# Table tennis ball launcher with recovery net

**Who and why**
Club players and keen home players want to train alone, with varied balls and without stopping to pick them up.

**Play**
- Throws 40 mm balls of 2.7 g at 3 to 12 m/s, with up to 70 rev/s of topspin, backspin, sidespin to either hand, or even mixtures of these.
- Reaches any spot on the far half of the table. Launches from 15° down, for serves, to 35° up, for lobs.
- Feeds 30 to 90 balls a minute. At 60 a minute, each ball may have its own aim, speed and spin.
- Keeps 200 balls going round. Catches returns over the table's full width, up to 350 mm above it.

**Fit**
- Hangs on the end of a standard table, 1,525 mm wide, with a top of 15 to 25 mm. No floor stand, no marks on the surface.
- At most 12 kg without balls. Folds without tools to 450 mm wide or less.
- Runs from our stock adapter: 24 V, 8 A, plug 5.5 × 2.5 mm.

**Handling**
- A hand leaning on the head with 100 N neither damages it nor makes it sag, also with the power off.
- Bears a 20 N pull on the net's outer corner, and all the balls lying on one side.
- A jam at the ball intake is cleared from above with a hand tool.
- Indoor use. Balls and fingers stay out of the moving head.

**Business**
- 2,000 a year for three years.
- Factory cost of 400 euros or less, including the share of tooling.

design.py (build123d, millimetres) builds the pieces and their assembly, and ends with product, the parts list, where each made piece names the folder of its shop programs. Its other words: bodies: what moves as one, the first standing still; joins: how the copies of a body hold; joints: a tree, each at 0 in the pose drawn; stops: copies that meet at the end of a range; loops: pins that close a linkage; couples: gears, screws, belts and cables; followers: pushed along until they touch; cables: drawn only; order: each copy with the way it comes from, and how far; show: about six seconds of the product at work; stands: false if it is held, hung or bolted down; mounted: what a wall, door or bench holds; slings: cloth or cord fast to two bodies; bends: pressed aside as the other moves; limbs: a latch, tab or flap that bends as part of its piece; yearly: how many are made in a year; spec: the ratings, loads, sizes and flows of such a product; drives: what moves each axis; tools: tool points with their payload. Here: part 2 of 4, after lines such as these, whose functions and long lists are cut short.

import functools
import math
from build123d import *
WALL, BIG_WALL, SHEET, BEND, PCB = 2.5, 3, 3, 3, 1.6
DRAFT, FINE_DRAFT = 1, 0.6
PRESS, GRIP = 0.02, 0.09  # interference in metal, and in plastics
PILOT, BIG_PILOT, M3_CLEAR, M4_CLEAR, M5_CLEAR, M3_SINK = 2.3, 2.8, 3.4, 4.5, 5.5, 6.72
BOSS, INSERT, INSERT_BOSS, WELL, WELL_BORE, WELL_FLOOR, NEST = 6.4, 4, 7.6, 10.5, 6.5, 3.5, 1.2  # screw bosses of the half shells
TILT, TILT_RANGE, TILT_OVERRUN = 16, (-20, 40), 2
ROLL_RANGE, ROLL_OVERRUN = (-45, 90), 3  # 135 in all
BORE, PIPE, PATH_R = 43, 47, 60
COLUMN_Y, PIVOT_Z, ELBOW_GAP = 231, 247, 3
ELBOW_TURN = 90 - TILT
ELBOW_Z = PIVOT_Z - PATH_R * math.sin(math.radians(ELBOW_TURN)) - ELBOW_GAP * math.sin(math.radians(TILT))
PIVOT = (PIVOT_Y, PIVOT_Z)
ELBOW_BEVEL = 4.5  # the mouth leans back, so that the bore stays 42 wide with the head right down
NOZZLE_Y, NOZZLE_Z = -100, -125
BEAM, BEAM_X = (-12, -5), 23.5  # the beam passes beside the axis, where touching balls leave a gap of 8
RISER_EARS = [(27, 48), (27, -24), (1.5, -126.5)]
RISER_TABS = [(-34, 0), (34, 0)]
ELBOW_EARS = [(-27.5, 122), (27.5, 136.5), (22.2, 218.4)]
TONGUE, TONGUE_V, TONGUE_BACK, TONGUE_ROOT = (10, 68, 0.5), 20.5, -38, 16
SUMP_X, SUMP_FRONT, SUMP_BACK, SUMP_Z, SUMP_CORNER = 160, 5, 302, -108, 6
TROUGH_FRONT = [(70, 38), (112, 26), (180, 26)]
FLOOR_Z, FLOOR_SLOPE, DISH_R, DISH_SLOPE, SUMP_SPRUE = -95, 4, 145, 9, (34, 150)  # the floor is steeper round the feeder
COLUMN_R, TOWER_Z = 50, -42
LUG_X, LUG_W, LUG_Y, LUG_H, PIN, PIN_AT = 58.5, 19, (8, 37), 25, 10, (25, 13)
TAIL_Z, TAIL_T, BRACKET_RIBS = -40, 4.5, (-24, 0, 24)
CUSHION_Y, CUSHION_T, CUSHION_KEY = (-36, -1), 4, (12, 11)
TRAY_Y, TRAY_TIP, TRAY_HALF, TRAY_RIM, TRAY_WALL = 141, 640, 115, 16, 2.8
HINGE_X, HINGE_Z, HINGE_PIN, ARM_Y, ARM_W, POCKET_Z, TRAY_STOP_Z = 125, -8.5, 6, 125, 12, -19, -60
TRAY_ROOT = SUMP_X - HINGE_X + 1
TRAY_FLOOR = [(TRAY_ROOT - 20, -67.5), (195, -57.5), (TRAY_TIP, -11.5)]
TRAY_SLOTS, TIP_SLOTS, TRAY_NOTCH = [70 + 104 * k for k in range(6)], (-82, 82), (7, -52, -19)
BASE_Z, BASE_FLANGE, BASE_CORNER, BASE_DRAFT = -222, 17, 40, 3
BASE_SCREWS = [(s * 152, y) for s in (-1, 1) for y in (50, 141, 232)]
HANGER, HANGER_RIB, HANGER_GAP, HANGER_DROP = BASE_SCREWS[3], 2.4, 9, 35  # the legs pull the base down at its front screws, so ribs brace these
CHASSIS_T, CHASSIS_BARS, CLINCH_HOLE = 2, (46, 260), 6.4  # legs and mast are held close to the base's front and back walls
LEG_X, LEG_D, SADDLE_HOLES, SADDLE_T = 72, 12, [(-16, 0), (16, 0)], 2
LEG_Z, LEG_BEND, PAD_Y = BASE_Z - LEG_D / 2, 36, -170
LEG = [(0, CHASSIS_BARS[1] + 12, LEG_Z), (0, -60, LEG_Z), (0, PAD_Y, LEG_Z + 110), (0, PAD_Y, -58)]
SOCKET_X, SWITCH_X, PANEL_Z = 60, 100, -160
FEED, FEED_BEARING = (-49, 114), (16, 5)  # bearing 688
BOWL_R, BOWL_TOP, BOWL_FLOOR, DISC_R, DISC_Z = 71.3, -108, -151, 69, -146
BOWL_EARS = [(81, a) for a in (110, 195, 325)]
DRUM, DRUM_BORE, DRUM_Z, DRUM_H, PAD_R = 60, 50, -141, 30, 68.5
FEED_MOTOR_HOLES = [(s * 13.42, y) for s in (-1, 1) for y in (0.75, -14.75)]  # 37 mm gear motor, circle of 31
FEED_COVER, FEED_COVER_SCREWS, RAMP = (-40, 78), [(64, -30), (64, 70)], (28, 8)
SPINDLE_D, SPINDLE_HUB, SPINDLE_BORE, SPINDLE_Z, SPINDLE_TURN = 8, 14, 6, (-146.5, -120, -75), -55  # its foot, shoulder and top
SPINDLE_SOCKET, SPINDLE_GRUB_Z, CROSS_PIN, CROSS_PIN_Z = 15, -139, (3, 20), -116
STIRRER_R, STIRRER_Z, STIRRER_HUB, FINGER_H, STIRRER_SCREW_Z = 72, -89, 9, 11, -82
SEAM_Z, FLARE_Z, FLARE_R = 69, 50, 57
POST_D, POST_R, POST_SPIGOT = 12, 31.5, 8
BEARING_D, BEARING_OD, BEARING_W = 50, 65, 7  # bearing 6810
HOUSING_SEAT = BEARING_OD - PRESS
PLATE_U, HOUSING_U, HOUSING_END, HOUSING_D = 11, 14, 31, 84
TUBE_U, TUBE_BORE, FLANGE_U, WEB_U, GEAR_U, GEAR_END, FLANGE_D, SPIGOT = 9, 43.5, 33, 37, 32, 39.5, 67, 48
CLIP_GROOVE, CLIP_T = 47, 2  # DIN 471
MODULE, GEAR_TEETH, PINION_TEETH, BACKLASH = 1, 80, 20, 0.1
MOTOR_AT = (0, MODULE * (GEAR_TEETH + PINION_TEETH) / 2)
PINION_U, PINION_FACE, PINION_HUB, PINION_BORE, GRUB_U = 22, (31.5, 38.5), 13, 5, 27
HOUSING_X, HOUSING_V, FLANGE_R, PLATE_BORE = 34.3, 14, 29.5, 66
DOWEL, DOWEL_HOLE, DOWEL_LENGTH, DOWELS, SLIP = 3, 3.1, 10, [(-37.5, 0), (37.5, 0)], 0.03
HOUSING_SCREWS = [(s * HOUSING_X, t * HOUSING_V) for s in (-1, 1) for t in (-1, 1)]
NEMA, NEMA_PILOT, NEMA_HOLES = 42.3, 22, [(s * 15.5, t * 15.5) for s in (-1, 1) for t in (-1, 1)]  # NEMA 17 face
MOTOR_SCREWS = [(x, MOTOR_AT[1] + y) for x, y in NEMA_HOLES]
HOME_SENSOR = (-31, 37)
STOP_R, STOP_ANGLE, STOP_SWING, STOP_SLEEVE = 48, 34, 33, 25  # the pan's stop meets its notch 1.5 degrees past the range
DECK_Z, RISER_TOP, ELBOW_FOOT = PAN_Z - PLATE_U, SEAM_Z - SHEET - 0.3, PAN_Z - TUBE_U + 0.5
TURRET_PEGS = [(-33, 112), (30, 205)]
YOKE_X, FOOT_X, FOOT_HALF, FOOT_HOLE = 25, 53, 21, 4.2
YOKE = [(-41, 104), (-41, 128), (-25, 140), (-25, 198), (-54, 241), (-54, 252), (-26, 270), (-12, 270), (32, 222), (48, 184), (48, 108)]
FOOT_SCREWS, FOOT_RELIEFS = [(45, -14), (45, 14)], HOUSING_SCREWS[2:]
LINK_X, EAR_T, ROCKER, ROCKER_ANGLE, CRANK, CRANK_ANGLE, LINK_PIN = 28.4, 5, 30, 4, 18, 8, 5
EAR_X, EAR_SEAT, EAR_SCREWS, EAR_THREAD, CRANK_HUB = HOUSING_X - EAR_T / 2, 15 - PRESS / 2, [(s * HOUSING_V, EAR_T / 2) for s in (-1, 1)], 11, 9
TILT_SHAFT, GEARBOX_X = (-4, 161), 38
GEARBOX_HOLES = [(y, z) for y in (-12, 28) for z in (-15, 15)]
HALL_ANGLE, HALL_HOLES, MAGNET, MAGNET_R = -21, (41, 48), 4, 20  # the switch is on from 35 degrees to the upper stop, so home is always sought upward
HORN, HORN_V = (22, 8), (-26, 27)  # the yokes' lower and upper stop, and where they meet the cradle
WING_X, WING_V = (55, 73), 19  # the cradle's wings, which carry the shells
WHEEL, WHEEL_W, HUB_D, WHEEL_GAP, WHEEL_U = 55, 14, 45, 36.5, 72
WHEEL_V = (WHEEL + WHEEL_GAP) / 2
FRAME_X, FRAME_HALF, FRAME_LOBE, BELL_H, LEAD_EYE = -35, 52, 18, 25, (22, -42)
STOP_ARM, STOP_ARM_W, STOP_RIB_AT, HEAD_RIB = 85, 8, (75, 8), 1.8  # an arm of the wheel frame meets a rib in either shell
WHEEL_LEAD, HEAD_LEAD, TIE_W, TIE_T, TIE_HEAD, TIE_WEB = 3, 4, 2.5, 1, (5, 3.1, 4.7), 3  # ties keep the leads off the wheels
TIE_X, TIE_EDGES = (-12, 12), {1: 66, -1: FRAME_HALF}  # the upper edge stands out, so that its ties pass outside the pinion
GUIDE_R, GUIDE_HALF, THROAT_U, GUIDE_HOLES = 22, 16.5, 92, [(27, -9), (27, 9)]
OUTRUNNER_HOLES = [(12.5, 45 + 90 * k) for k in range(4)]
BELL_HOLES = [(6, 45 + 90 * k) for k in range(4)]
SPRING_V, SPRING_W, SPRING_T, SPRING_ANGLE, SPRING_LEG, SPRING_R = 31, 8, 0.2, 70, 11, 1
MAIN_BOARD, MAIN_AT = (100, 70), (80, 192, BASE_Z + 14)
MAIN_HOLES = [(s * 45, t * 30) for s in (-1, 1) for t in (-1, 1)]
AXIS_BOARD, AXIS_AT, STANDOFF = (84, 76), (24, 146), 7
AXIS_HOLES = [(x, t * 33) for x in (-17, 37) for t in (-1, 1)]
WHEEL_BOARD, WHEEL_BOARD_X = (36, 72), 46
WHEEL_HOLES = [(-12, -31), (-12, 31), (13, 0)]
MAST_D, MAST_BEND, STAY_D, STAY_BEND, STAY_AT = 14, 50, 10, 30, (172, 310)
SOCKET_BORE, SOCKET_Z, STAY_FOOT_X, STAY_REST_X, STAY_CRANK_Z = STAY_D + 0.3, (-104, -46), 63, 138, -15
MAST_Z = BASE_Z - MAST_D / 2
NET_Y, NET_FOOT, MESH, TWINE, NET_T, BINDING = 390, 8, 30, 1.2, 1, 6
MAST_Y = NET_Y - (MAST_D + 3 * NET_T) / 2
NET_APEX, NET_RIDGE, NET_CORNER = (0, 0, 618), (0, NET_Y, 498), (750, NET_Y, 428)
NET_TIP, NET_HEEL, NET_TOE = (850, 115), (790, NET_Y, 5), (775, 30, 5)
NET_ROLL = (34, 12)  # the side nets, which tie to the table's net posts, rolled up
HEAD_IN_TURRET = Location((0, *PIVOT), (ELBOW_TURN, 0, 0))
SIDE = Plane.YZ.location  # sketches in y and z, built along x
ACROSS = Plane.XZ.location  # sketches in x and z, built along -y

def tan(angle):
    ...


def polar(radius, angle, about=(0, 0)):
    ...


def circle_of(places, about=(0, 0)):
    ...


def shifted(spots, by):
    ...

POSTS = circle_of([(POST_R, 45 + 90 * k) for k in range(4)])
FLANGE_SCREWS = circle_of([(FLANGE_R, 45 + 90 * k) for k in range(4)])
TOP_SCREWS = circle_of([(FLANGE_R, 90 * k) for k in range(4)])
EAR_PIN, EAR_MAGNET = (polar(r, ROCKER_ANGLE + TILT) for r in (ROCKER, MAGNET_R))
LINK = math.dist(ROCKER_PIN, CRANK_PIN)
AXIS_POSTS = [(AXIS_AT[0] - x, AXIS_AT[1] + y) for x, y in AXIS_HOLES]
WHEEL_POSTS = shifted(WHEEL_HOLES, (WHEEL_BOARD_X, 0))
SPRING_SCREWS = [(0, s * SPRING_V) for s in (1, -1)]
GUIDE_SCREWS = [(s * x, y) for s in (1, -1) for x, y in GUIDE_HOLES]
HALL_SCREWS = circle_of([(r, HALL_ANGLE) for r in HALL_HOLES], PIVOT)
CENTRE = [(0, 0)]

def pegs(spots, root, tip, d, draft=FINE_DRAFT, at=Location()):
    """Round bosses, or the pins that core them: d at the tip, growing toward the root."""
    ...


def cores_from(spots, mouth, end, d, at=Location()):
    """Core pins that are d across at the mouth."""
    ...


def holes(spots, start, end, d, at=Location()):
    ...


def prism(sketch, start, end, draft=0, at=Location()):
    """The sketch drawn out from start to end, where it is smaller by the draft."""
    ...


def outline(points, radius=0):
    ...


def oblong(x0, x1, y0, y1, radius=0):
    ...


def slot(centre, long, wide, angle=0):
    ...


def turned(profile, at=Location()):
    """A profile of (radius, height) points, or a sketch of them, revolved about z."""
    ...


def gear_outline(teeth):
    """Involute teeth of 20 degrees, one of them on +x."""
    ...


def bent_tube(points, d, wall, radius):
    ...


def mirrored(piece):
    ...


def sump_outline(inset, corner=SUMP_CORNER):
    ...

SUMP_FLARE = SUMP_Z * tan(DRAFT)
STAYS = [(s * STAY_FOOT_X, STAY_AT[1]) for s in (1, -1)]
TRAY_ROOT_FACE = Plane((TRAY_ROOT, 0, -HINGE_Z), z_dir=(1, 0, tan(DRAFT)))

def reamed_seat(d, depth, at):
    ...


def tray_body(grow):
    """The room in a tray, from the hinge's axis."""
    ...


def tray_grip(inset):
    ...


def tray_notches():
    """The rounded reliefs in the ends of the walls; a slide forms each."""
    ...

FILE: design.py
@functools.cache
def tray_moulding():
    rim, edge = -HINGE_Z, TRAY_HALF + TRAY_RIM
    with BuildPart() as tray:
        add(prism(oblong(0, TRAY_TIP, -edge, edge, 22), rim - WALL, rim, DRAFT))
        add(tray_body(TRAY_WALL))
        add(tray_body(0), mode=Mode.SUBTRACT)
        split(bisect_by=TRAY_ROOT_FACE)
        add(tray_grip(0) & prism(outline([*[(x, z - 1) for x, z in TRAY_FLOOR[1:]], (TRAY_TIP, 30), (TRAY_FLOOR[1][0], 30)]), -60, 60, at=ACROSS))
        add(tray_grip(WALL), mode=Mode.SUBTRACT)
        arm = outline([(-7.5, rim), (-7.55, rim - WALL), (-7.4, -3), (-4, -6.5), (25, -9.5), (TRAY_ROOT + 15, -9.5), (TRAY_ROOT + 18, rim - WALL), (TRAY_ROOT + 18, rim)])
        for y in (-ARM_Y, ARM_Y):
            section = outline([(y + s * (ARM_W / 2 - 0.2 - lean), z) for s, lean, z in ((-1, 0.25, -11), (1, 0.25, -11), (1, 0, rim - WALL), (1, 0.05, rim), (-1, 0.05, rim), (-1, 0, rim - WALL))])
            add(prism(arm, -150, 150, at=ACROSS) & prism(section, -10, 70, at=SIDE))
            add([prism(oblong(x, x + WALL, math.copysign(TRAY_HALF + 1, y), y), rim - 1, -9, DRAFT) for x in (TRAY_ROOT + 1, TRAY_ROOT + 12)])  # webs to the wall
            add(prism(oblong(9, TRAY_ROOT + 20, y - 3.2, y + 3.2), -12, rim - WALL, DRAFT), mode=Mode.SUBTRACT)
            add(prism(oblong(-4, 6, y - 2.2, y + 2.2), rim, -3.6, DRAFT), mode=Mode.SUBTRACT)
        slots = [slot((x, s * (TRAY_HALF + 8.5)), 26, 5) for x in TRAY_SLOTS for s in (-1, 1)] + [slot((TRAY_TIP - 7.5, y), 26, 5, 90) for y in TIP_SLOTS]
        add([prism(s, rim - WALL, rim + 1) for s in slots] + tray_notches(), mode=Mode.SUBTRACT)
    return tray.part


def make_tray():
    with BuildPart() as tray:
        add(tray_moulding())
        holes(CENTRE, -150, 150, HINGE_PIN - 0.05, ACROSS)
    return tray.part


BASE_FLOOR = BASE_Z + BIG_WALL
LEG_SADDLES, LEG_BOLTS = ([(s * LEG_X, y) for s in (1, -1)] for y in CHASSIS_BARS)  # no hole in a leg where it bends most
MAST_SADDLES = [(0, y) for y in CHASSIS_BARS]
SADDLE_SCREWS = [spot for saddle in LEG_SADDLES + MAST_SADDLES for spot in shifted(SADDLE_HOLES, saddle)]
BASE_BOLTS = SADDLE_SCREWS + LEG_BOLTS
PANEL = Location((0, SUMP_BACK - BASE_FLANGE - (SUMP_Z - PANEL_Z) * tan(BASE_DRAFT), PANEL_Z), (-90 - BASE_DRAFT, 0, 0))
PANEL_HOLES = [(SOCKET_X, 12.2), (SWITCH_X, 20.2)]


def mast_fork():
    """A ribbed tail of the base's flange that keeps the mast upright"""
    root, gap = SUMP_BACK - BASE_FLANGE - 4, MAST_D / 2 + 0.2
    half = [(45, root), (gap + 8, NET_Y), (gap, NET_Y), (gap, MAST_Y - gap - 1)]
    with BuildPart() as fork:
        add(prism(oblong(-1.3, 1.3, root, MAST_Y), SUMP_Z - 1, SUMP_Z - 45, FINE_DRAFT))
        add(prism(outline([(root, SUMP_Z), (MAST_Y - gap - 2, SUMP_Z), (root, SUMP_Z - 40)]), -5, 5, at=SIDE), mode=Mode.INTERSECT)
        add(prism(outline(half + [(-x, y) for x, y in half[::-1]], 3), SUMP_Z, SUMP_Z - BIG_WALL, DRAFT))
    return fork.part


def hanger_gussets():
    """A gusset under the flange on either side of each front screw"""
    wall, top = SUMP_X - BASE_FLANGE - HANGER_DROP * tan(BASE_DRAFT), SUMP_Z - BIG_WALL
    slope = Plane((SUMP_X, 0, top), z_dir=(-HANGER_DROP, 0, SUMP_X - wall))
    rib = prism(oblong(wall - 1, SUMP_X, -HANGER_RIB / 2, HANGER_RIB / 2), top, top - 2 * HANGER_DROP, FINE_DRAFT).split(slope)
    right = [Pos(0, HANGER[1] + s * (HANGER_GAP + HANGER_RIB) / 2) * rib for s in (-1, 1)]
    return right + [gusset.mirror(Plane.YZ) for gusset in right]


@functools.cache
def base_moulding():
    with BuildPart() as room:
        add(prism(sump_outline(BASE_FLANGE + WALL, BASE_CORNER), SUMP_Z, BASE_FLOOR, BASE_DRAFT))
        fillet(room.edges().group_by(Axis.Z)[0], 4)
    with BuildPart() as base:
        add(prism(sump_outline(BASE_FLANGE, BASE_CORNER), SUMP_Z, BASE_Z, BASE_DRAFT))
        fillet(base.edges().group_by(Axis.Z)[0], 6.5)
        add(prism(sump_outline(SUMP_FLARE), SUMP_Z, SUMP_Z - BIG_WALL, DRAFT))
        add([mast_fork(), *hanger_gussets()])
        add(room.part, mode=Mode.SUBTRACT)
        add(pegs(shifted(MAIN_HOLES, MAIN_AT), BASE_FLOOR - 1, MAIN_AT[2], BOSS))
        add(cores_from(shifted(MAIN_HOLES, MAIN_AT), MAIN_AT[2], BASE_FLOOR, PILOT), mode=Mode.SUBTRACT)
        holes(BASE_SCREWS, SUMP_Z, SUMP_Z - BIG_WALL, 3.9)
        holes(BASE_BOLTS, BASE_Z, BASE_FLOOR, M5_CLEAR)
        add([prism(slot((s * (50 + 10 * k), MAIN_AT[1]), 40, 3, 90), BASE_Z, BASE_FLOOR) for k in range(7) for s in (-1, 1)], mode=Mode.SUBTRACT)  # vents
    return base.part


def make_base():
    with BuildPart() as base:
        add(base_moulding())
        for x, d in PANEL_HOLES:
            holes([(x, 0)], 1, -4, d, PANEL)
    return base.part


BRACKET_HALF = LUG_X - LUG_W / 2 - 0.5
TAIL_Y = TROUGH_FRONT[0][1] + 0.03


def bracket_body(inset):
    back = TAIL_Y + (0 if inset else TAIL_T)
    with BuildPart() as body:
        add(prism(oblong(inset - BRACKET_HALF, BRACKET_HALF - inset, inset - 62, 70, 22 - inset), 0, 30, DRAFT))
        with BuildSketch(Plane.YZ) as side:
            Polygon((-70, 0), (back, 0), (back - 0.5, 22 - inset), (-14, 22 - inset), (-70, 12 - inset), align=None)
            fillet(side.vertices().sort_by(Axis.Y)[-2:], 14 - inset)
        extrude(amount=60, both=True, mode=Mode.INTERSECT)
    return body.part


def cushion_section(front):
    back, (wide, high) = CUSHION_Y[1], CUSHION_KEY
    return outline([(front, 0), (back, 0), (back - 0.3, high), (back - wide + 0.2, high), (back - wide, CUSHION_T), (front + 0.1, CUSHION_T)])


def cushion_seat():
    return prism(cushion_section(-70), -60, 60, at=SIDE)


@functools.cache
def bracket_moulding():
    """Its tail bears on the trough's ribbed wall 50 below the pin, which then carries 290 N"""
    with BuildPart() as room:
        add(bracket_body(BIG_WALL))
        ribs = [oblong(x - 1.3, x + 1.3, -80, 60) for x in BRACKET_RIBS] + [oblong(-60, 60, CUSHION_Y[1] - y - 1.3, CUSHION_Y[1] - y + 1.3) for y in (2.5, 9.5)]
        add([prism(rib, 25, -1, FINE_DRAFT) for rib in ribs], mode=Mode.SUBTRACT)
    with BuildPart() as bracket:
        add(bracket_body(0))
        add([room.part, cushion_seat()], mode=Mode.SUBTRACT)
        add(prism(oblong(-60, 60, CUSHION_Y[1] - 1, SUMP_FRONT), -1, 2), mode=Mode.SUBTRACT)  # ribs and side walls stay clear of the table's edge
        add(prism(oblong(-BRACKET_HALF, BRACKET_HALF, TAIL_Y, TAIL_Y + TAIL_T), 0, TAIL_Z, DRAFT))
    return bracket.part


def make_table_bracket():
    with BuildPart() as bracket:
        add(bracket_moulding())
        holes([PIN_AT], -LUG_X, LUG_X, PIN - GRIP, SIDE)
    return bracket.part


def make_bracket_cushion():
    """Only this lies on the table, so the bracket's nose never bears."""
    with BuildPart() as cushion:
        add(prism(cushion_section(CUSHION_Y[0]), -60, 60, at=SIDE))
        add(prism(oblong(-BRACKET_HALF, BRACKET_HALF, -60, 10), 0, 20, 2), mode=Mode.INTERSECT)
    return cushion.part


PIN_LENGTH = 2 * LUG_X + LUG_W - 1
PIN_PROFILE = [(0, 0), (PIN / 2 - 0.5, 0), (PIN / 2, 0.5), (PIN / 2, PIN_LENGTH - 0.5), (PIN / 2 - 0.5, PIN_LENGTH), (0, PIN_LENGTH)]


def make_bracket_pin():
    """Pressed in the bracket's five walls, and free in the sump's lugs."""
    with BuildPart() as pin:
        add(turned(PIN_PROFILE))
    return pin.part


def make_chassis():
    (front, back), wide = CHASSIS_BARS, LEG_X + SADDLE_HOLES[1][0] + 14
    half = [(wide, front - 11), (wide, front + 11), (8, front + 11), (8, back - 11), (wide, back - 11), (wide, back + 11)]
    with BuildPart() as chassis:
        extrude(outline(half + [(-x, y) for x, y in half[::-1]], 8), CHASSIS_T, dir=(0, 0, 1))
        holes(BASE_BOLTS, 0, CHASSIS_T, CLINCH_HOLE)
    return chassis.part


LEG_WALL, MAST_WALL, STAY_WALL, LEG_THREAD, TUBE_HOLE = 2.5, 1.2, 1, 40, 5.3


def make_leg():
    with BuildPart() as leg:
        add(bent_tube(LEG, LEG_D, LEG_WALL, LEG_BEND))
        holes([(0, CHASSIS_BARS[1])], LEG_Z - 10, LEG_Z + 10, TUBE_HOLE)
        holes([(0, PAD_Y)], LEG[-1][2], LEG[-1][2] - LEG_THREAD, 8)
    return leg.part


# ---------------------------------------------------------------- net

def roof_z(x, y):
    return NET_APEX[2] + (NET_RIDGE[2] - NET_APEX[2]) * y / NET_Y + (NET_CORNER[2] - NET_RIDGE[2]) * abs(x) / NET_CORNER[0]


def under_roof(x, y, d):
    """Where a tube's axis lies if the roof rests on its sleeve."""
    steep = math.hypot(1, roof_z(0, 1) - roof_z(0, 0), roof_z(1, 0) - roof_z(0, 0))
    return (x, y, roof_z(x, y) - (d + 3 * NET_T) / 2 * steep)


MAST = [(0, CHASSIS_BARS[0] - 12, MAST_Z), (0, MAST_Y, MAST_Z), under_roof(0, MAST_Y, MAST_D), under_roof(0, 0, MAST_D)]
STAY = [(*STAYS[0], SOCKET_Z[0]), (*STAYS[0], STAY_CRANK_Z), (*STAY_AT, STAY_CRANK_Z), (*STAY_AT, 72),
        under_roof(NET_CORNER[0] - 7, NET_Y - 7, STAY_D), under_roof(NET_TIP[0] - 9, NET_TIP[1], STAY_D)]


def make_mast():
    return bent_tube(MAST, MAST_D, MAST_WALL, MAST_BEND)


def make_right_stay():
    """Spring-tempered: it bears 60 N at its tip."""
    return bent_tube(STAY, STAY_D, STAY_WALL, STAY_BEND)


def make_left_stay():
    return mirrored(make_right_stay())


def apron(start, end, hem):
    """A strip of the net's floor, which slopes down from the back to its hem."""
    return [(x, y, NET_FOOT + (NET_HEEL[2] - NET_FOOT) * x / NET_HEEL[0] - (NET_Y - y) * tan(FLOOR_SLOPE)) for x, y in ((start, NET_Y), (end, NET_Y), (end, hem), (start, hem))]


TIP = (*NET_TIP, roof_z(*NET_TIP))
CURTAIN_Y = 110
NET_PANELS = {  # the corners of the right-hand panels
    "back": [(0, NET_Y, NET_FOOT), NET_HEEL, NET_CORNER, NET_RIDGE],
    "roof": [NET_RIDGE, NET_CORNER, TIP, NET_APEX],
    "apron": apron(SUMP_X + MESH, NET_HEEL[0], TRAY_Y + TRAY_HALF + TRAY_RIM + 3),
    "gusset": apron(0, SUMP_X + MESH, SUMP_BACK - 4),
    "corner": [NET_HEEL, NET_TOE, NET_CORNER],
    "gable": [NET_TOE, TIP, NET_CORNER],
    "curtain": [(230, CURTAIN_Y, 95), (750, CURTAIN_Y, 85), *[(x, CURTAIN_Y, roof_z(x, CURTAIN_Y) - 0.3) for x in (750, 230)]],
}


def net_plane(name, side=1):
    a, b, c = (Vector(side * x, y, z) for x, y, z in NET_PANELS[name][:3])
    return Plane(a, x_dir=b - a, z_dir=(b - a).cross(c - a))


def net_panel(name):
    """A flat panel of mesh inside its binding."""
    corners = [tuple(net_plane(name).to_local_coords(Vector(p)))[:2] for p in NET_PANELS[name]]
    sides = [(Vector(a), (Vector(b) - Vector(a)).normalized()) for a, b in zip(corners, corners[1:] + corners[:1])]

    def trimmed(points, margin):
        for start, way in sides:
            inside = lambda p: way.cross(p - start).Z - margin
            pairs = zip(points, points[1:] + points[:1])
            points = [p for a, b in pairs for p in [a] * (inside(a) >= 0) + ([a + (b - a) * (inside(a) / (inside(a) - inside(b)))] if inside(a) * inside(b) < 0 else [])]
        return Wire.make_polygon(points) if len(points) > 2 else None

    spans = [range(math.floor(min(values) / MESH), math.ceil(max(values) / MESH)) for values in zip(*corners)]
    cell = [Vector(a, b) for a, b in ((TWINE, TWINE), (MESH, TWINE), (MESH, MESH), (TWINE, MESH))]
    openings = [trimmed([p + Vector(i, k) * MESH for p in cell], BINDING) for i in spans[0] for k in spans[1]]
    with BuildPart() as panel:
        add(prism(Face(trimmed([Vector(p) for p in corners], 0.2), [w for w in openings if w and w.length > MESH]), -NET_T / 2, NET_T / 2), clean=False)
    return panel.part


def net_loop(d):
    """A strap wrapped round a tube along z, sewn to the net on its +y side."""
    with BuildPart() as loop:
        with BuildSketch():
            Circle(d / 2 + NET_T)
            Rectangle(d + 2 * NET_T, d / 2 + NET_T, align=(Align.CENTER, Align.MIN))
            Circle(d / 2, mode=Mode.SUBTRACT)
        extrude(amount=6, both=True)
    return loop.part


def make_hem_strap():
    """Passes through a slot in a tray's rim, round its edge and out to the net's hem."""
    rim, edge = -HINGE_Z, TRAY_HALF + TRAY_RIM
    with BuildPart() as strap:
        add(prism(oblong(edge - 6.2, edge + 2.9, rim - WALL - 1.2, rim + 1.2, 1), -10, 10, at=SIDE))
        add(prism(oblong(edge - 5, edge, rim - WALL, rim), -10, 10, at=SIDE), mode=Mode.SUBTRACT)
    return strap.part


def make_side_net():
    """Rolled up along the gable's front edge, which lies on x; its hem is sewn on the gable's binding."""
    edge = math.dist(NET_TOE, TIP)
    with BuildPart() as roll:
        for layer, mode in ((0, Mode.ADD), (NET_T, Mode.SUBTRACT)):
            for along, d in zip((10, edge - 10), NET_ROLL):
                with BuildSketch(Plane.YZ.offset(along)), Locations((-d / 2, 0)):
                    Circle(d / 2 - layer)
            loft(mode=mode)
        add(prism(oblong(MESH, edge - MESH, -BINDING, BINDING), NET_T / 2, 1.5 * NET_T))
    return roll.part


# ---------------------------------------------------------------- feeder and ball path

BOWL_GAP = oblong(-FEED[0] - PIPE / 2 - 2, 110, 4, 110)


def make_feed_bowl():
    bottom = BOWL_FLOOR - WALL
    with BuildPart() as bowl:
        add(pegs(CENTRE, BOWL_TOP, bottom, 2 * (BOWL_R + WALL), DRAFT))
        add([prism(slot(polar(r - 6, a), 25, 13, a), BOWL_TOP, BOWL_TOP - WALL, DRAFT) for r, a in BOWL_EARS])
        add(pegs(CENTRE, BOWL_TOP, BOWL_FLOOR, 2 * BOWL_R, DRAFT), mode=Mode.SUBTRACT)
        add(prism(BOWL_GAP, BOWL_TOP, BOWL_FLOOR, DRAFT), mode=Mode.SUBTRACT)
        holes(circle_of(BOWL_EARS), BOWL_TOP, BOWL_TOP - WALL, 3.9)
        holes(FEED_MOTOR_HOLES, bottom, BOWL_FLOOR, M3_CLEAR)
        holes(CENTRE, bottom, BOWL_FLOOR, 12.3)
    return bowl.part


def make_feed_pad():
    """A crescent on the bowl's wall that leads the ball into the pinch."""
    with BuildPart() as pad:
        with BuildSketch(Plane.XY.offset(NOZZLE_Z - 11)):
            with BuildLine():
                ThreePointArc(polar(PAD_R, 2), polar(PAD_R, -25), polar(PAD_R, -50))
                ThreePointArc(polar(PAD_R, -50), polar(PAD_R + 0.6, -62), polar(PAD_R + 2, -75))
                Polyline(polar(PAD_R + 2, -75), polar(100, -75), polar(100, 2), polar(PAD_R, 2))
            make_face()
        extrude(amount=20)
        add(pegs(CENTRE, BOWL_TOP, BOWL_FLOOR, 2 * BOWL_R, DRAFT), mode=Mode.INTERSECT)
    return pad.part


def d_shape(d, over_flat):
    """A shaft's section, with its flat toward +y."""
    with BuildSketch() as sketch:
        Circle(d / 2)
        with Locations((0, over_flat)):
            Rectangle(d, d, mode=Mode.SUBTRACT)
    return sketch.sketch


ROTOR_TOP = DRUM_Z + DRUM_H + 4
SPINDLE_OUTSIDE = [(SPINDLE_D / 2 - 0.5, SPINDLE_Z[2]), (SPINDLE_D / 2, SPINDLE_Z[2] - 0.5), (SPINDLE_D / 2, SPINDLE_Z[1]), (SPINDLE_HUB / 2, SPINDLE_Z[1]), (SPINDLE_HUB / 2, SPINDLE_Z[0])]


def make_feed_spindle():
    """A grub screw on the motor's flat drives it, and it drives the rotor by a cross pin and the stirrer by a cross screw."""
    with BuildPart() as spindle:
        add(turned([(0, SPINDLE_Z[0]), (0, SPINDLE_Z[2]), *SPINDLE_OUTSIDE]))
        add([reamed_seat(d, depth, Pos(0, 0, SPINDLE_Z[0])) for d, depth in ((SPINDLE_BORE, SPINDLE_SOCKET), (SPINDLE_BORE - 0.2, SPINDLE_SOCKET + 2))], mode=Mode.SUBTRACT)
        holes([(0, SPINDLE_GRUB_Z)], 0, -SPINDLE_HUB, 4, ACROSS)
        holes([(0, CROSS_PIN_Z)], -SPINDLE_D, SPINDLE_D, CROSS_PIN[0] - PRESS, ACROSS)
        holes([(0, STIRRER_SCREW_Z)], -SPINDLE_D, SPINDLE_D, 3, ACROSS)
    return spindle.part


def make_feed_rotor():
    seat, roof, neck, (d, long) = SPINDLE_Z[1], ROTOR_TOP - WALL, FLOOR_Z - BIG_WALL - 0.3, CROSS_PIN
    with BuildPart() as rotor:
        add(turned([(DRUM_BORE / 2 - 2, DISC_Z - WALL), (DISC_R, DISC_Z - WALL), (DISC_R - 0.1, DISC_Z), (DRUM_BORE / 2 + 0.45, DISC_Z), (DRUM_BORE / 2 + 0.05, ROTOR_TOP - 1),
                    (DRUM_BORE / 2 - 1, ROTOR_TOP), (6.2, ROTOR_TOP), (5.2, neck), (4.2, neck), (4.1, ROTOR_TOP), (0, ROTOR_TOP),
                    (0, seat), (6.5, seat), (6.7, roof), (DRUM_BORE / 2 - 2.4, roof)]))
        add(pegs(circle_of([(DRUM_BORE / 2, 20 + 45 * k) for k in range(8)]), DISC_Z - 1, ROTOR_TOP - 3, 1.6))  # ribs that bite into the drum
        add(prism(slot((0, 0), long + 8, d + 5.5, 90), roof, seat, DRAFT))
        add(prism(slot((0, 0), long + 4, d + 0.1, 90), seat, roof, FINE_DRAFT), mode=Mode.SUBTRACT)  # slot for the cross pin
        holes(CENTRE, seat, ROTOR_TOP, SPINDLE_D - GRIP)
    return rotor.part


def feed_cover_plan():
    first, last = FEED_COVER
    with BuildSketch() as plan:
        Polygon((0, 0), *circle_of([(2 * BOWL_R, a) for a in (first, (first + last) / 2, last)]), align=None)
        add(oblong(9, 2 * BOWL_R, -RAMP[0], 1), rotation=first)
        Circle(BOWL_R - 0.3, mode=Mode.INTERSECT)
    return plan.sketch


@functools.cache
def feed_cover_moulding():
    """It lifts off the pinch and the nozzle to clear a jam. Its ramp starts 1 above the balls in the bowl and peels off any that ride on them."""
    (run, drop), under = RAMP, FLOOR_Z - BIG_WALL
    section = outline([(-run, FLOOR_Z - drop), (-run, FLOOR_Z - drop - 2), (0, under), (BOWL_R, under), (BOWL_R, FLOOR_Z), (0, FLOOR_Z)])
    with BuildPart() as cover:
        add(prism(section, -BOWL_R, BOWL_R, at=Rot(0, 0, FEED_COVER[0]) * SIDE))
        add(prism(feed_cover_plan(), BOWL_TOP, FLOOR_Z), mode=Mode.INTERSECT)
        add(pegs(CENTRE, under, FLOOR_Z + 5, 22, DRAFT))
        add(cores_from(CENTRE, BOWL_TOP, FLOOR_Z + 1.5, FEED_BEARING[0] - 0.4) + cores_from(CENTRE, FLOOR_Z, FLOOR_Z + 6, 13), mode=Mode.SUBTRACT)
    return cover.part


def make_feed_cover():
    with BuildPart() as cover:
        add(feed_cover_moulding())
        add(reamed_seat(FEED_BEARING[0] - GRIP, FEED_BEARING[1] + BIG_WALL, Pos(0, 0, FLOOR_Z - 2 * BIG_WALL)), mode=Mode.SUBTRACT)
        with Locations(*[(x, y, FLOOR_Z) for x, y in circle_of(FEED_COVER_SCREWS)]):
            CounterSinkHole(M3_CLEAR / 2, M3_SINK / 2, counter_sink_angle=90)
    return cover.part


def make_stirrer():
    with BuildPart() as stirrer:
        add(prism(oblong(-STIRRER_HUB, STIRRER_HUB, -STIRRER_HUB, STIRRER_HUB, 5.5), STIRRER_Z, SPINDLE_Z[2], DRAFT))
        finger = outline([(STIRRER_HUB - 3, -3), (STIRRER_R, -1.9), (STIRRER_R, 1.9), (STIRRER_HUB - 3, 3)], 1.5)
        add([prism(finger, STIRRER_Z, STIRRER_Z + FINGER_H, DRAFT, Rot(0, 0, turn)) for turn in (0, 180)])
        add(pegs(CENTRE, STIRRER_Z, SPINDLE_Z[2], SPINDLE_D - 0.2), mode=Mode.SUBTRACT)
        holes([(0, STIRRER_SCREW_Z)], -STIRRER_HUB, STIRRER_HUB, 3.1, ACROSS)
    return stirrer.part


def make_feed_drum():
    with BuildPart() as drum:
        with BuildSketch():
            Circle(DRUM / 2)
            Circle(DRUM_BORE / 2, mode=Mode.SUBTRACT)
        extrude(amount=DRUM_H)
    return drum.part


def riser_pipe(d):
    bend = Axis((0, -PATH_R, NOZZLE_Z + PATH_R), (-1, 0, 0))
    with BuildPart() as pipe:
        with BuildSketch(Plane((0, 0, NOZZLE_Z + PATH_R), x_dir=(-1, 0, 0))) as section:
            Circle(d / 2)
        revolve(axis=bend, revolution_arc=90)
        extrude(section.sketch, RISER_TOP - NOZZLE_Z - PATH_R, dir=(0, 0, 1))
        extrude(pipe.faces().sort_by(Axis.Y)[0], -NOZZLE_Y - PATH_R)
    return pipe.part


RISER_EAR = 3  # thickness under the screw's head


def disc_clearance():
    return prism(oblong(NOZZLE_Y - 40, 4 - PATH_R, DISC_Z - 40, DISC_Z + 1), 0, 20, FINE_DRAFT, SIDE)


def riser_half(ear, hole):
    deck = TOWER_Z - BIG_WALL
    with BuildPart() as half:
        add(riser_pipe(PIPE))
        split(bisect_by=Plane.YZ)
        add(pegs(RISER_EARS, 0, ear, 7.6, DRAFT, SIDE) + pegs([BEAM], 16, BEAM_X, BOSS, DRAFT, SIDE))
        add(prism(oblong(-7, 7, deck - 2.7, deck + 0.04), 20, RISER_TABS[1][0] + 5, FINE_DRAFT, SIDE))
        add(riser_pipe(BORE), mode=Mode.SUBTRACT)
        add(prism(outline(shifted([(-1.6, -1.6), (8, -1.8), (8, 1.8), (-1.6, 1.6)], RISER_TABS[1]), 1.5), deck - 4, deck + 1), mode=Mode.SUBTRACT)
        add(disc_clearance(), mode=Mode.SUBTRACT)
        add(cores_from(RISER_EARS, 0, ear, hole, SIDE) + cores_from([BEAM], 12, BEAM_X, 3.4, SIDE), mode=Mode.SUBTRACT)
    return half.part


def make_right_riser_half():
    return riser_half(8, PILOT)


def make_left_riser_half():
    return mirrored(riser_half(RISER_EAR, 3.2))


def elbow_pipe(d):
    with BuildPart() as pipe:
        with BuildSketch(Plane((0, 0, ELBOW_Z), x_dir=(-1, 0, 0))) as section:
            Circle(d / 2)
        revolve(axis=Axis((0, -PATH_R, ELBOW_Z), (1, 0, 0)), revolution_arc=ELBOW_TURN)
        extrude(section.sketch, ELBOW_Z - ELBOW_FOOT, dir=(0, 0, -1))
    return pipe.part


ELBOW_MOUTH = Plane(HEAD_IN_TURRET * Pos(0, PIPE / 2 + 1, -ELBOW_GAP) * Rot(ELBOW_BEVEL, 0, 0))


def tongue_bed():
    back, root = TONGUE_BACK - 10, TONGUE_BACK + TONGUE_ROOT
    return prism(outline([(TONGUE_V, back), (60, back), (60, 30), (10, 30), (10, root), (TONGUE_V, root)]), 0, TONGUE[0] / 2 + 0.3, FINE_DRAFT, HEAD_IN_TURRET * SIDE)


@functools.cache
def make_right_elbow_half():
    with BuildPart() as half:
        add(elbow_pipe(PIPE))
        split(bisect_by=Plane.YZ)
        split(bisect_by=ELBOW_MOUTH, keep=Keep.BOTTOM)
        add(pegs(ELBOW_EARS, 0, YOKE_X, 8, FINE_DRAFT, SIDE))
        land = outline([(TONGUE_V + 1, TONGUE_BACK), (TONGUE_V + 1, TONGUE_BACK + TONGUE_ROOT), (TONGUE_V - 8, TONGUE_BACK + TONGUE_ROOT),
                        (TONGUE_V - 8, TONGUE_BACK + 8), (TONGUE_V - 2.5, TONGUE_BACK + 8), (TONGUE_V - 2.5, TONGUE_BACK)])
        add(prism(land, 0, TONGUE[0] / 2, DRAFT, HEAD_IN_TURRET * SIDE))
        add(elbow_pipe(BORE), mode=Mode.SUBTRACT)
        add(tongue_bed(), mode=Mode.SUBTRACT)
        add(pegs(ELBOW_EARS, 0, YOKE_X, 3.2, 0.5, SIDE), mode=Mode.SUBTRACT)
    return half.part


def make_left_elbow_half():
    return mirrored(make_right_elbow_half())


def make_tongue():
    with BuildPart() as tongue:
        extrude(oblong(-TONGUE[0] / 2, TONGUE[0] / 2, 0, TONGUE[1], 3), TONGUE[2], dir=(0, 0, 1))
    return tongue.part


# ---------------------------------------------------------------- column frame and hollow joints

POST_LENGTH, POST_FOOT, POST_THREAD = SEAM_Z - SHEET - TOWER_Z, 0.05 - BIG_WALL, 10
POST_OUTSIDE = [(POST_SPIGOT / 2 - 0.3, POST_FOOT), (POST_SPIGOT / 2, POST_FOOT + 0.3), (POST_SPIGOT / 2, 0), (POST_D / 2, 0), (POST_D / 2, POST_LENGTH)]


def tapped(spots, mouth, depth, d, core, at=Location()):
    """Blind threads, with the drilled hole under them; a negative depth runs down."""
    holes(spots, mouth, mouth + depth, d, at)
    holes(spots, mouth, mouth + depth + math.copysign(3, depth), core, at)


def make_post():
    """Its spigot passes through the sump's deck, so that screw and washer tighten on metal."""
    with BuildPart() as post:
        add(turned([(0, POST_LENGTH), (0, POST_FOOT), *POST_OUTSIDE]))
        tapped(CENTRE, POST_FOOT, POST_THREAD, 4, 3.3)
        tapped(CENTRE, POST_LENGTH, -POST_THREAD, 4, 3.3)
    return post.part

def make_top_plate():
    with BuildPart() as plate:
        with BuildSketch() as blank:
            Circle(FLARE_R - WALL - 0.2)
            for first, last in ((114, 178), (STOP_ANGLE - STOP_SWING, STOP_ANGLE + STOP_SWING)):  # for the harness; for the stop and the home switch
                with BuildLine():
                    ThreePointArc(*(polar(42, a) for a in (first, (first + last) / 2, last)))
                    Polyline(polar(42, last), polar(80, last), polar(80, first), polar(42, first))
                make_face(mode=Mode.SUBTRACT)
            fillet([v for v in blank.vertices() if v.Y > 1], 2)
        extrude(amount=SHEET)
        holes(CENTRE, 0, SHEET, SPIGOT + 0.3)
        holes(POSTS, 0, SHEET, M4_CLEAR)
        holes(TOP_SCREWS, 0, SHEET, M3_CLEAR)
    return plate.part


TUBE_END = GEAR_END + SHEET - 0.3
TUBE_OUTSIDE = [(BEARING_D / 2 - 0.5, TUBE_U), (BEARING_D / 2, TUBE_U + 0.5), (BEARING_D / 2, HOUSING_END), (27, HOUSING_END), (27, FLANGE_U), (FLANGE_D / 2, FLANGE_U),
                (FLANGE_D / 2, WEB_U), (SPIGOT / 2, WEB_U), (SPIGOT / 2, TUBE_END - 0.5), (SPIGOT / 2 - 0.5, TUBE_END)]
TUBE_INSIDE = [(TUBE_BORE / 2 + 1.5, TUBE_U), (TUBE_BORE / 2, TUBE_U + 2.5), (TUBE_BORE / 2, TUBE_END)]
CLIP_U = (HOUSING_U - CLIP_T - 0.05, HOUSING_U + 0.1)


def make_joint_tube():
    with BuildPart() as tube:
        add(turned(TUBE_OUTSIDE + TUBE_INSIDE[::-1]))
        add(turned(oblong(CLIP_GROOVE / 2, BEARING_D, *CLIP_U)), mode=Mode.SUBTRACT)
        holes(FLANGE_SCREWS, FLANGE_U, WEB_U, 3)
    return tube.part


HOUSING_OUTSIDE = [(HOUSING_D / 2 - 0.5, HOUSING_U), (HOUSING_D / 2, HOUSING_U + 0.5), (HOUSING_D / 2, HOUSING_END - 0.5), (HOUSING_D / 2 - 0.5, HOUSING_END)]
HOUSING_INSIDE = [(HOUSING_SEAT / 2 + step, u) for step, u in ((0.5, HOUSING_U), (0, HOUSING_U + 0.5), (0, HOUSING_U + BEARING_W), (-1.5, HOUSING_U + BEARING_W),
                                                               (-1.5, HOUSING_END - BEARING_W), (0, HOUSING_END - BEARING_W), (0, HOUSING_END - 0.5), (0.5, HOUSING_END))]


def make_joint_housing():
    with BuildPart() as housing:
        add(turned(HOUSING_OUTSIDE + HOUSING_INSIDE[::-1]))
        with Locations(*[(x, y, HOUSING_END) for x, y in HOUSING_SCREWS]):
            CounterSinkHole(M3_CLEAR / 2, M3_SINK / 2, counter_sink_angle=90)
        holes(DOWELS, HOUSING_U, HOUSING_END, DOWEL - PRESS)
    return housing.part


def make_ring_gear():
    with BuildPart() as gear:
        add(prism(gear_outline(GEAR_TEETH), GEAR_U, GEAR_END, at=Rot(0, 0, 180 / GEAR_TEETH)))
        add(pegs(CENTRE, GEAR_U, WEB_U, 72, DRAFT), mode=Mode.SUBTRACT)
        holes(CENTRE, WEB_U, GEAR_END, SPIGOT + 0.2)
        holes(FLANGE_SCREWS, WEB_U, GEAR_END, 3.2)
        holes(circle_of([(POST_R, 90 * k) for k in range(4)]), WEB_U, GEAR_END, 8)  # room for the heads of the post screws
    return gear.part


def make_pinion():
    with BuildPart() as pinion:
        add(prism(gear_outline(PINION_TEETH), *PINION_FACE))
        add(pegs(CENTRE, PINION_U, PINION_FACE[0], PINION_HUB, 0))
        holes(CENTRE, PINION_U, PINION_FACE[1], PINION_BORE)
        holes([(0, GRUB_U)], 0, -PINION_HUB, 3, ACROSS)
    return pinion.part


def joint_plate(half, housing_hole):
    """A plate that carries a housing, its stepper and its home switch. Dowel holes and pilot are reamed in one jig, which sets the gears' centres."""
    with BuildPart() as plate:
        add(prism(outline(half + [(-x, y) for x, y in half[::-1]], 4), PLATE_U, HOUSING_U))
        holes(CENTRE, PLATE_U, HOUSING_U, PLATE_BORE)
        holes([MOTOR_AT], PLATE_U, HOUSING_U, NEMA_PILOT + SLIP)
        holes(DOWELS, PLATE_U, HOUSING_U, DOWEL_HOLE)
        with Locations(*[(x, y, HOUSING_U) for x, y in MOTOR_SCREWS]):
            CounterSinkHole(M3_CLEAR / 2, M3_SINK / 2, counter_sink_angle=90)
        holes(HOUSING_SCREWS, PLATE_U, HOUSING_U, housing_hole)
        holes([HOME_SENSOR], PLATE_U, HOUSING_U, 5.2)
    return plate.part


DECK_SCREWS = [(s * x, y) for s in (1, -1) for x, y in FOOT_SCREWS]
HARNESS_EYE, HARNESS_BUSH = (41, 27), 8
PAN_STOP = polar(STOP_R, 180 - STOP_ANGLE)


def make_deck():
    with BuildPart() as deck:
        add(joint_plate([(22, -42), (FOOT_X, -FOOT_HALF - 2), (FOOT_X, 34), (22, 72)], 3))
        holes(DECK_SCREWS, PLATE_U, HOUSING_U, M4_CLEAR)
        holes([PAN_STOP], PLATE_U, HOUSING_U, 5.2)
        holes([HARNESS_EYE], PLATE_U, HOUSING_U, HARNESS_BUSH)
        add(prism(oblong(0, 20, -2.6, 2.6), PLATE_U, HOUSING_U, at=Pos(*HARNESS_EYE)), mode=Mode.SUBTRACT)  # the harness slips in from the side
    return deck.part


def make_cradle():
    with BuildPart() as cradle:
        add(joint_plate([(18, -39), (40, -WING_V), (WING_X[1], -WING_V), (WING_X[1], WING_V), (WING_X[0], WING_V), (20, 71)], M3_CLEAR))
    return cradle.part


# ---------------------------------------------------------------- tilt drive

def bend_section(corner, leg_x, leg_z, thick=SHEET, radius=BEND):
    """An angle in x and z: its outer corner, and where its two legs end."""
    x, z = corner
    with BuildSketch() as section:
        Polygon((x, z), (leg_x, z), (leg_x, z + thick), (x + thick, z + thick), (x + thick, leg_z), (x, leg_z), align=None)
        fillet(section.vertices().sort_by_distance((x + thick, z + thick))[0], radius)
        fillet(section.vertices().sort_by_distance((x, z))[0], radius + thick)
    return section.sketch


def yoke(drilled):
    knee = DECK_Z + SHEET + BEND + 2
    relief = [(FOOT_HALF + SHEET, YOKE[-1][1]), (FOOT_HALF, knee), (-FOOT_HALF - SHEET, knee), (-FOOT_HALF - SHEET, YOKE[0][1])]
    with BuildPart() as plate:
        with BuildSketch(Plane.YZ.offset(YOKE_X)) as blank:
            Polygon(*(YOKE + relief)[::-1], align=None)
            fillet([v for v in blank.vertices() if v.Y > YOKE[-1][1] or abs(v.X) > 30], 4)
            for v, tilt in zip(HORN_V, (TILT_RANGE[0] - TILT_OVERRUN, TILT_RANGE[1] + TILT_OVERRUN)):
                add(Pos(*PIVOT) * Rot(0, 0, -tilt) * slot((HORN[0] / 2 - PLATE_U, v), *HORN))
        extrude(amount=SHEET)
        add(prism(bend_section((YOKE_X, DECK_Z), FOOT_X, knee), -FOOT_HALF, FOOT_HALF, at=ACROSS))
        holes(FOOT_SCREWS, DECK_Z, DECK_Z + SHEET, FOOT_HOLE)
        holes(FOOT_RELIEFS, DECK_Z, DECK_Z + SHEET, 4)
        for spots, d in [([PIVOT], 3), (TURRET_PEGS, 7.2), *drilled]:
            holes(spots, YOKE_X, YOKE_X + SHEET, d, SIDE)
    return plate.part


def make_right_yoke():
    return yoke([(ELBOW_EARS, 3), (shifted(GEARBOX_HOLES, TILT_SHAFT), M3_CLEAR), ([TILT_SHAFT], 9)])


def make_left_yoke():
    return mirrored(yoke([(ELBOW_EARS, M3_CLEAR), (AXIS_POSTS + HALL_SCREWS, 3)]))


TRUNNION_COLLAR, TRUNNION_END, TRUNNION_BORE = 5, 9.8, 3.1
TRUNNION_OUTSIDE = [(2.7, TRUNNION_END), (3, TRUNNION_END - 0.3), (3, TRUNNION_COLLAR), (4, TRUNNION_COLLAR), (5, TRUNNION_COLLAR - 1), (5, 0)]


def make_trunnion():
    """Its screw clamps the inner ring of bearing F696 on the collar, and the collar on the yoke."""
    with BuildPart() as trunnion:
        add(turned([(0, 0), (0, TRUNNION_END), *TRUNNION_OUTSIDE]))
        holes(CENTRE, 0, TRUNNION_END, TRUNNION_BORE)
    return trunnion.part


def make_ear():
    with BuildPart() as ear:
        with BuildSketch() as blank:
            Polygon((-PLATE_U, -19), (4, -19), (EAR_PIN[0] + 7, EAR_PIN[1] - 4), (EAR_PIN[0] + 5, EAR_PIN[1] + 7), (-PLATE_U, 19), align=None)
            fillet([v for v in blank.vertices() if v.X > 0], 5)
        extrude(amount=EAR_T)
        holes(CENTRE, 0, EAR_T, EAR_SEAT)  # seat of bearing F696
        holes([EAR_PIN], 0, EAR_T, LINK_PIN - PRESS)
        holes([EAR_MAGNET], 0, EAR_T, MAGNET + 0.1)
        tapped(EAR_SCREWS, -PLATE_U, EAR_THREAD, 3, 2.5, SIDE)
    return ear.part


def make_crank():
    half = [(-CRANK_HUB, CRANK_HUB), (5, CRANK_HUB), (CRANK + 5.5, 5)]
    with BuildPart() as crank:
        extrude(outline([(x, -y) for x, y in half] + half[::-1], 4.5), EAR_T, dir=(0, 0, 1))
        extrude(d_shape(8.1, 7.1), EAR_T, mode=Mode.SUBTRACT)
        holes([(CRANK, 0)], 0, EAR_T, LINK_PIN - PRESS)
        holes([(0, EAR_T / 2)], 0, -10, 3, ACROSS)
    return crank.part


def make_link():
    with BuildPart() as link:
        extrude(slot((LINK / 2, 0), LINK + 11, 11), SHEET)
        holes([(0, 0), (LINK, 0)], 0, SHEET, LINK_PIN + 0.1)
    return link.part


# ---------------------------------------------------------------- throw wheels

def make_wheel_frame():
    knee, top = FRAME_X + BEND + 1, GEAR_END + SHEET
    root, wide = top + BEND + 2, WHEEL_V + FRAME_LOBE
    with BuildPart() as frame:
        add(prism(bend_section((FRAME_X - SHEET, GEAR_END), knee, root), -FRAME_HALF, FRAME_HALF, at=ACROSS))
        half = [(FRAME_HALF, root), (wide, WHEEL_U - 6), (wide, WHEEL_U + FRAME_LOBE)]
        with BuildSketch(Plane.YZ.offset(FRAME_X - SHEET)) as leg:
            Polygon(*half, *[(-v, u) for v, u in half[::-1]], align=None)
            fillet([v for v in leg.vertices() if v.Y > root + 1], FRAME_LOBE)
        extrude(amount=SHEET)
        half = [(knee, FRAME_HALF), (36, FRAME_HALF), (64, 8)]  # covers the home switch over all the roll to one side
        with BuildSketch(Plane.XY.offset(GEAR_END)) as back:
            Polygon(*[(x, -y) for x, y in half], *half[::-1], align=None)
            fillet([v for v in back.vertices() if v.X > knee + 1], 6)
            arm = Rot(0, 0, -sum(ROLL_RANGE) / 2) * oblong(-STOP_ARM_W / 2, STOP_ARM_W / 2, 0, STOP_ARM)
            add(arm + oblong(TIE_X[0] - 6, TIE_X[1] + 12, 0, TIE_EDGES[1]))
            fillet([v for v in back.vertices() if v.Y > FRAME_HALF + 1 or abs(v.X) < -knee - 1], 1.5)
        extrude(amount=SHEET)
        holes(CENTRE, GEAR_END, top, SPIGOT + 0.3)
        holes(FLANGE_SCREWS, GEAR_END, top, M3_CLEAR)
        holes(WHEEL_POSTS + SPRING_SCREWS + GUIDE_SCREWS, GEAR_END, top, 3)
        holes([LEAD_EYE], GEAR_END, top, HARNESS_BUSH)
        add(prism(oblong(-2.6, 2.6, -20, 0), GEAR_END, top, at=Pos(*LEAD_EYE)), mode=Mode.SUBTRACT)
        add([prism(slot((x, s * (edge - TIE_WEB - SHEET / 2)), 2 * SHEET, SHEET), GEAR_END, top) for s, edge in TIE_EDGES.items() for x in TIE_X], mode=Mode.SUBTRACT)
        for v in (-WHEEL_V, WHEEL_V):  # the slots set the gap from 35 to 38
            holes([(v, WHEEL_U)], FRAME_X - SHEET, FRAME_X, 11, SIDE)
            add([prism(slot(spot, M3_CLEAR + 1.5, M3_CLEAR), FRAME_X - SHEET, FRAME_X, at=SIDE) for spot in circle_of(OUTRUNNER_HOLES, (v, WHEEL_U))], mode=Mode.SUBTRACT)
    return frame.part


HUB_LENGTH = -FRAME_X - BELL_H + WHEEL_W / 2 + 1
HUB_OUTSIDE = [(HUB_D / 2 - 0.5, 0), (HUB_D / 2, 0.5), (HUB_D / 2, HUB_LENGTH - 0.5), (HUB_D / 2 - 0.5, HUB_LENGTH)]
HUB_WEB = 3.2
HUB_INSIDE = [(2, 0), (2, HUB_WEB), (HUB_D / 2 - 2.5, HUB_WEB), (HUB_D / 2 - 2.5, HUB_LENGTH)]


def make_wheel_hub():
    with BuildPart() as hub:
        add(turned(HUB_OUTSIDE + HUB_INSIDE[::-1]))
        holes(circle_of(BELL_HOLES), 0, HUB_WEB, 3.2)
    return hub.part


def make_tyre():
    with BuildPart() as tyre:
        with BuildSketch(Plane.XZ) as section:
            with Locations((HUB_D / 2, HUB_LENGTH - 1)):
                Rectangle((WHEEL - HUB_D) / 2, WHEEL_W, align=(Align.MIN, Align.MAX))
            fillet(section.vertices().group_by(Axis.X)[-1], 1.5)
        revolve(axis=Axis.Z)
    return tyre.part


SPRING_FOOT = (SPRING_V + 5, 23.5)


def make_ball_spring():
    """Two of these leaves stand 37.2 apart: they centre the next ball and hold it until the queue pushes it into the wheels."""
    radius = SPRING_R + SPRING_T / 2
    with BuildPart() as spring:
        with BuildLine(Plane.YZ) as path:
            foot = Line(*[(v, SPRING_T / 2) for v in SPRING_FOOT])
            knee = JernArc(foot @ 1, foot % 1, radius, -SPRING_ANGLE)
            Line(knee @ 1, knee @ 1 + knee % 1 * SPRING_LEG)
        with BuildSketch(Plane((0, SPRING_FOOT[0], SPRING_T / 2), x_dir=(1, 0, 0), z_dir=(0, -1, 0))):
            Rectangle(SPRING_W, SPRING_T)
        sweep(path=path.line)
        holes([(0, SPRING_V)], 0, SPRING_T, 3.2)
    return spring.part


def make_ball_guide():
    """Two of these cheeks lead the ball between the wheels to the throat"""
    foot, end = GEAR_END + SHEET, THROAT_U - 1
    with BuildPart() as guide:
        add(turned(shifted([(0, foot), (9.7, foot), (9.6, foot + WALL), (2.8, foot + WALL), (2.2, end), (0.55, end)], (GUIDE_R, 0))))
        add(prism(oblong(5, 40, -GUIDE_HALF, GUIDE_HALF), foot, end, DRAFT), mode=Mode.INTERSECT)
        holes(GUIDE_HOLES, foot, foot + WALL, 3.2)
    return guide.part


def bare_board(size, fixings):
    with BuildPart() as board:
        with BuildSketch():
            Rectangle(*size)
            with Locations(*fixings):
                Circle(1.6, mode=Mode.SUBTRACT)
        extrude(amount=PCB)
    return board.part


def make_main_board():
    return bare_board(MAIN_BOARD, MAIN_HOLES)


def make_axis_board():
    return bare_board(AXIS_BOARD, AXIS_HOLES)


def make_wheel_board():
    return bare_board(WHEEL_BOARD, WHEEL_HOLES)


# ---------------------------------------------------------------- bought parts

def stack(*steps, bore=0):
    """A round part from its steps: diameter, from, to."""
    with BuildPart() as part:
        add([solid for d, start, end in steps for solid in pegs(CENTRE, start, end, d, 0)])
        if bore:
            holes(CENTRE, -100, 100, bore)
    return part.part


@functools.cache
def screw(kind, d, length):
    head, high = {"ISO4762": (1.83 * d, d), "ISO7380": (1.9 * d, 0.55 * d), "TAPPING": (1.9 * d, 0.83 * d)}[kind]
    point = (0.1 * d, 0.8 * d) if kind == "TAPPING" else (0.38 * d, 0.12 * d)
    crown = {"ISO4762": (0.9, 0.9), "ISO7380": (0.25, 0.5), "TAPPING": (0.55, 0.65)}[kind]
    with BuildPart() as part:
        add(turned([(0, -length), (point[0], -length), (d / 2, point[1] - length), (d / 2, 0), (head / 2, 0), (head / 2, high * crown[0]), (head / 2 * crown[1], high), (0, high)]))
        with BuildSketch(Plane.XY.offset(high)):
            RegularPolygon(0.38 * d, 6)
        extrude(amount=-0.55 * high, mode=Mode.SUBTRACT)
    return part.part


@functools.cache
def sunk_screw(length):
    with BuildPart() as part:
        add(turned([(0, -length), (1.2, -length), (1.5, 0.3 - length), (1.5, 1.5 - M3_SINK / 2), (M3_SINK / 2, 0), (0, 0)]))
        with BuildSketch():
            RegularPolygon(1, 6, major_radius=False)
        extrude(amount=-1.2, mode=Mode.SUBTRACT)
    return part.part


@functools.cache
def nut(d, flats, high, collar=0):
    with BuildPart() as part:
        with BuildSketch():
            RegularPolygon(flats / 2, 6, major_radius=False)
        extrude(amount=high)
        if collar:
            add(pegs(CENTRE, high, high + collar, flats - 1, 0))
        holes(CENTRE, 0, high + collar, d)
    return part.part


def bearing_ring(inner, outer):
    with BuildPart() as part:
        with BuildSketch(Plane.XZ) as section:
            with Locations(((inner + outer) / 4, BEARING_W / 2)):
                Rectangle((outer - inner) / 2, BEARING_W)
            chamfer(section.vertices(), 0.3)
            with Locations(((BEARING_D + BEARING_OD) / 4, BEARING_W / 2)):
                Circle(1.95, mode=Mode.SUBTRACT)
        revolve(axis=Axis.Z)
    return part.part


def make_bearing_balls():
    pitch = (BEARING_D + BEARING_OD) / 4
    with BuildPart() as balls:
        add(turned(oblong(pitch - 0.65, pitch + 0.65, 2.75, 5.75)))
        with Locations((0, 0, BEARING_W / 2)), PolarLocations(pitch, 24):
            Sphere(1.875)
    return balls.part


def make_circlip():
    with BuildPart() as clip:
        with BuildSketch():
            with Locations((0, 1)):
                Circle(CLIP_GROOVE / 2 + 4)
            Rectangle(16, 29, align=(Align.CENTER, Align.MAX))
            Circle(CLIP_GROOVE / 2, mode=Mode.SUBTRACT)
            Rectangle(6.3, 40, align=(Align.CENTER, Align.MAX), mode=Mode.SUBTRACT)
            with Locations((-5.6, -26.5), (5.6, -26.5)):
                Circle(1.25, mode=Mode.SUBTRACT)
        extrude(amount=CLIP_T)
    return clip.part


def stepper_body(length):
    with BuildPart() as body:
        for start, end, corner in ((0, -5, 4.5), (-5, 6 - length, 6), (6 - length, -length, 4.5)):
            with BuildSketch(Plane.XY.offset(start)) as square:
                Rectangle(NEMA, NEMA)
                chamfer(square.vertices(), corner)
            extrude(amount=end - start)
    return body.part


def stepper(length):
    with BuildPart() as motor:
        add(stepper_body(length))
        add(pegs(CENTRE, 0, 2, NEMA_PILOT, 0))
        add(prism(oblong(-7, 7, NEMA / 2 - 1, NEMA / 2 + 4), -length, 6 - length))  # plug
        holes(NEMA_HOLES, 0, -4.5, 3)
        holes(CENTRE, 2, -10, 5.1)
    return motor.part


def motor_shaft(d, over_flat, inside, flat_from, end):
    with BuildPart() as shaft:
        add(pegs(CENTRE, -inside, flat_from, d, 0))
        add(prism(d_shape(d, over_flat), flat_from, end))
    return shaft.part


def make_tilt_motor():
    with BuildPart() as motor:
        add(prism(oblong(-17, 33, -20, 20, 4), 0, 30))
        add(Location((33, 0, 15), (0, -90, 0)) * stepper_body(28))
        holes(GEARBOX_HOLES, 0, 6, 3)
        holes(CENTRE, 0, 20, 8.1)
    return motor.part


def make_feed_motor():
    with BuildPart() as motor:
        add(Pos(0, -7) * stack((37, 0, -24), (34.5, -24, -54.8), (13, -54.8, -58)))
        add(pegs(CENTRE, 0, 6, 12, 0))
        holes(FEED_MOTOR_HOLES, 0, -3, 3)
        holes(CENTRE, 6, -10, 6.1)
    return motor.part


def make_wheel_stator():
    with BuildPart() as stator:
        add(stack((39.9, 0, 5), (12, 5, 19), (40, 8, 18), bore=4.1))
        with Locations((0, 0, 13)), PolarLocations(17, 12):
            Box(12, 2, 10, mode=Mode.SUBTRACT)
        holes(circle_of(OUTRUNNER_HOLES), 0, 4, 3)
    return stator.part


def make_wheel_bell():
    with BuildPart() as bell:
        add(turned([(0, 1), (2, 1), (2, 20), (20.4, 20), (20.4, 6), (23.2, 6), (23.2, 21), (20, 23.5), (9, 23.5), (9, BELL_H), (1.99, BELL_H), (1.99, 30), (0, 30)]))
        holes(circle_of(BELL_HOLES), 20, BELL_H, 3)
        holes(circle_of([(15, 60 * k) for k in range(6)]), 19, BELL_H, 7)
    return bell.part


def make_hall_switch():
    with BuildPart() as switch:
        extrude(oblong(MAGNET_R - 4, HALL_HOLES[1] + 4, -4.5, 4.5, 1), 3, dir=(0, 0, 1))
        holes([(r, 0) for r in HALL_HOLES], 0, 3, 3.2)
    return switch.part


def make_power_switch():
    with BuildPart() as switch:
        add(stack((23, 0, 2), (20, 0, -14), (21, -2.6, -5)))
        add(prism(outline([(-7, 1), (7, 1), (7, 5.5), (0, 3), (-7, 3)]), -5, 5, at=SIDE))
        add([prism(oblong(-2.4, 2.4, y - 0.4, y + 0.4), -14, -22) for y in (-6, 6)])
    return switch.part


def make_table_pad():
    with BuildPart() as pad:
        add(turned([(0, 0), (0, -64), (4, -64), (4, -17), (8, -15), (20, -6.6), (20, 0)]))
        with BuildSketch(Plane.XY.offset(-24)):
            RegularPolygon(5, 6, major_radius=False)
        extrude(amount=5)
    return pad.part


@functools.cache
def saddle_clamp(d):
    """As it sits tightened over a tube that lies along y."""
    with BuildPart() as clamp:
        with BuildSketch(Plane.XZ):
            SlotOverall(2 * (d + SADDLE_T), d + 2 * SADDLE_T, rotation=90)
            Rectangle(2 * SADDLE_HOLES[1][0] + 14, 2 * SADDLE_T)
            SlotOverall(2 * d, d, rotation=90, mode=Mode.SUBTRACT)
        extrude(amount=8, both=True)
        split(bisect_by=Plane.XY)
        holes(SADDLE_HOLES, 0, SADDLE_T, M5_CLEAR)
    return clamp.part
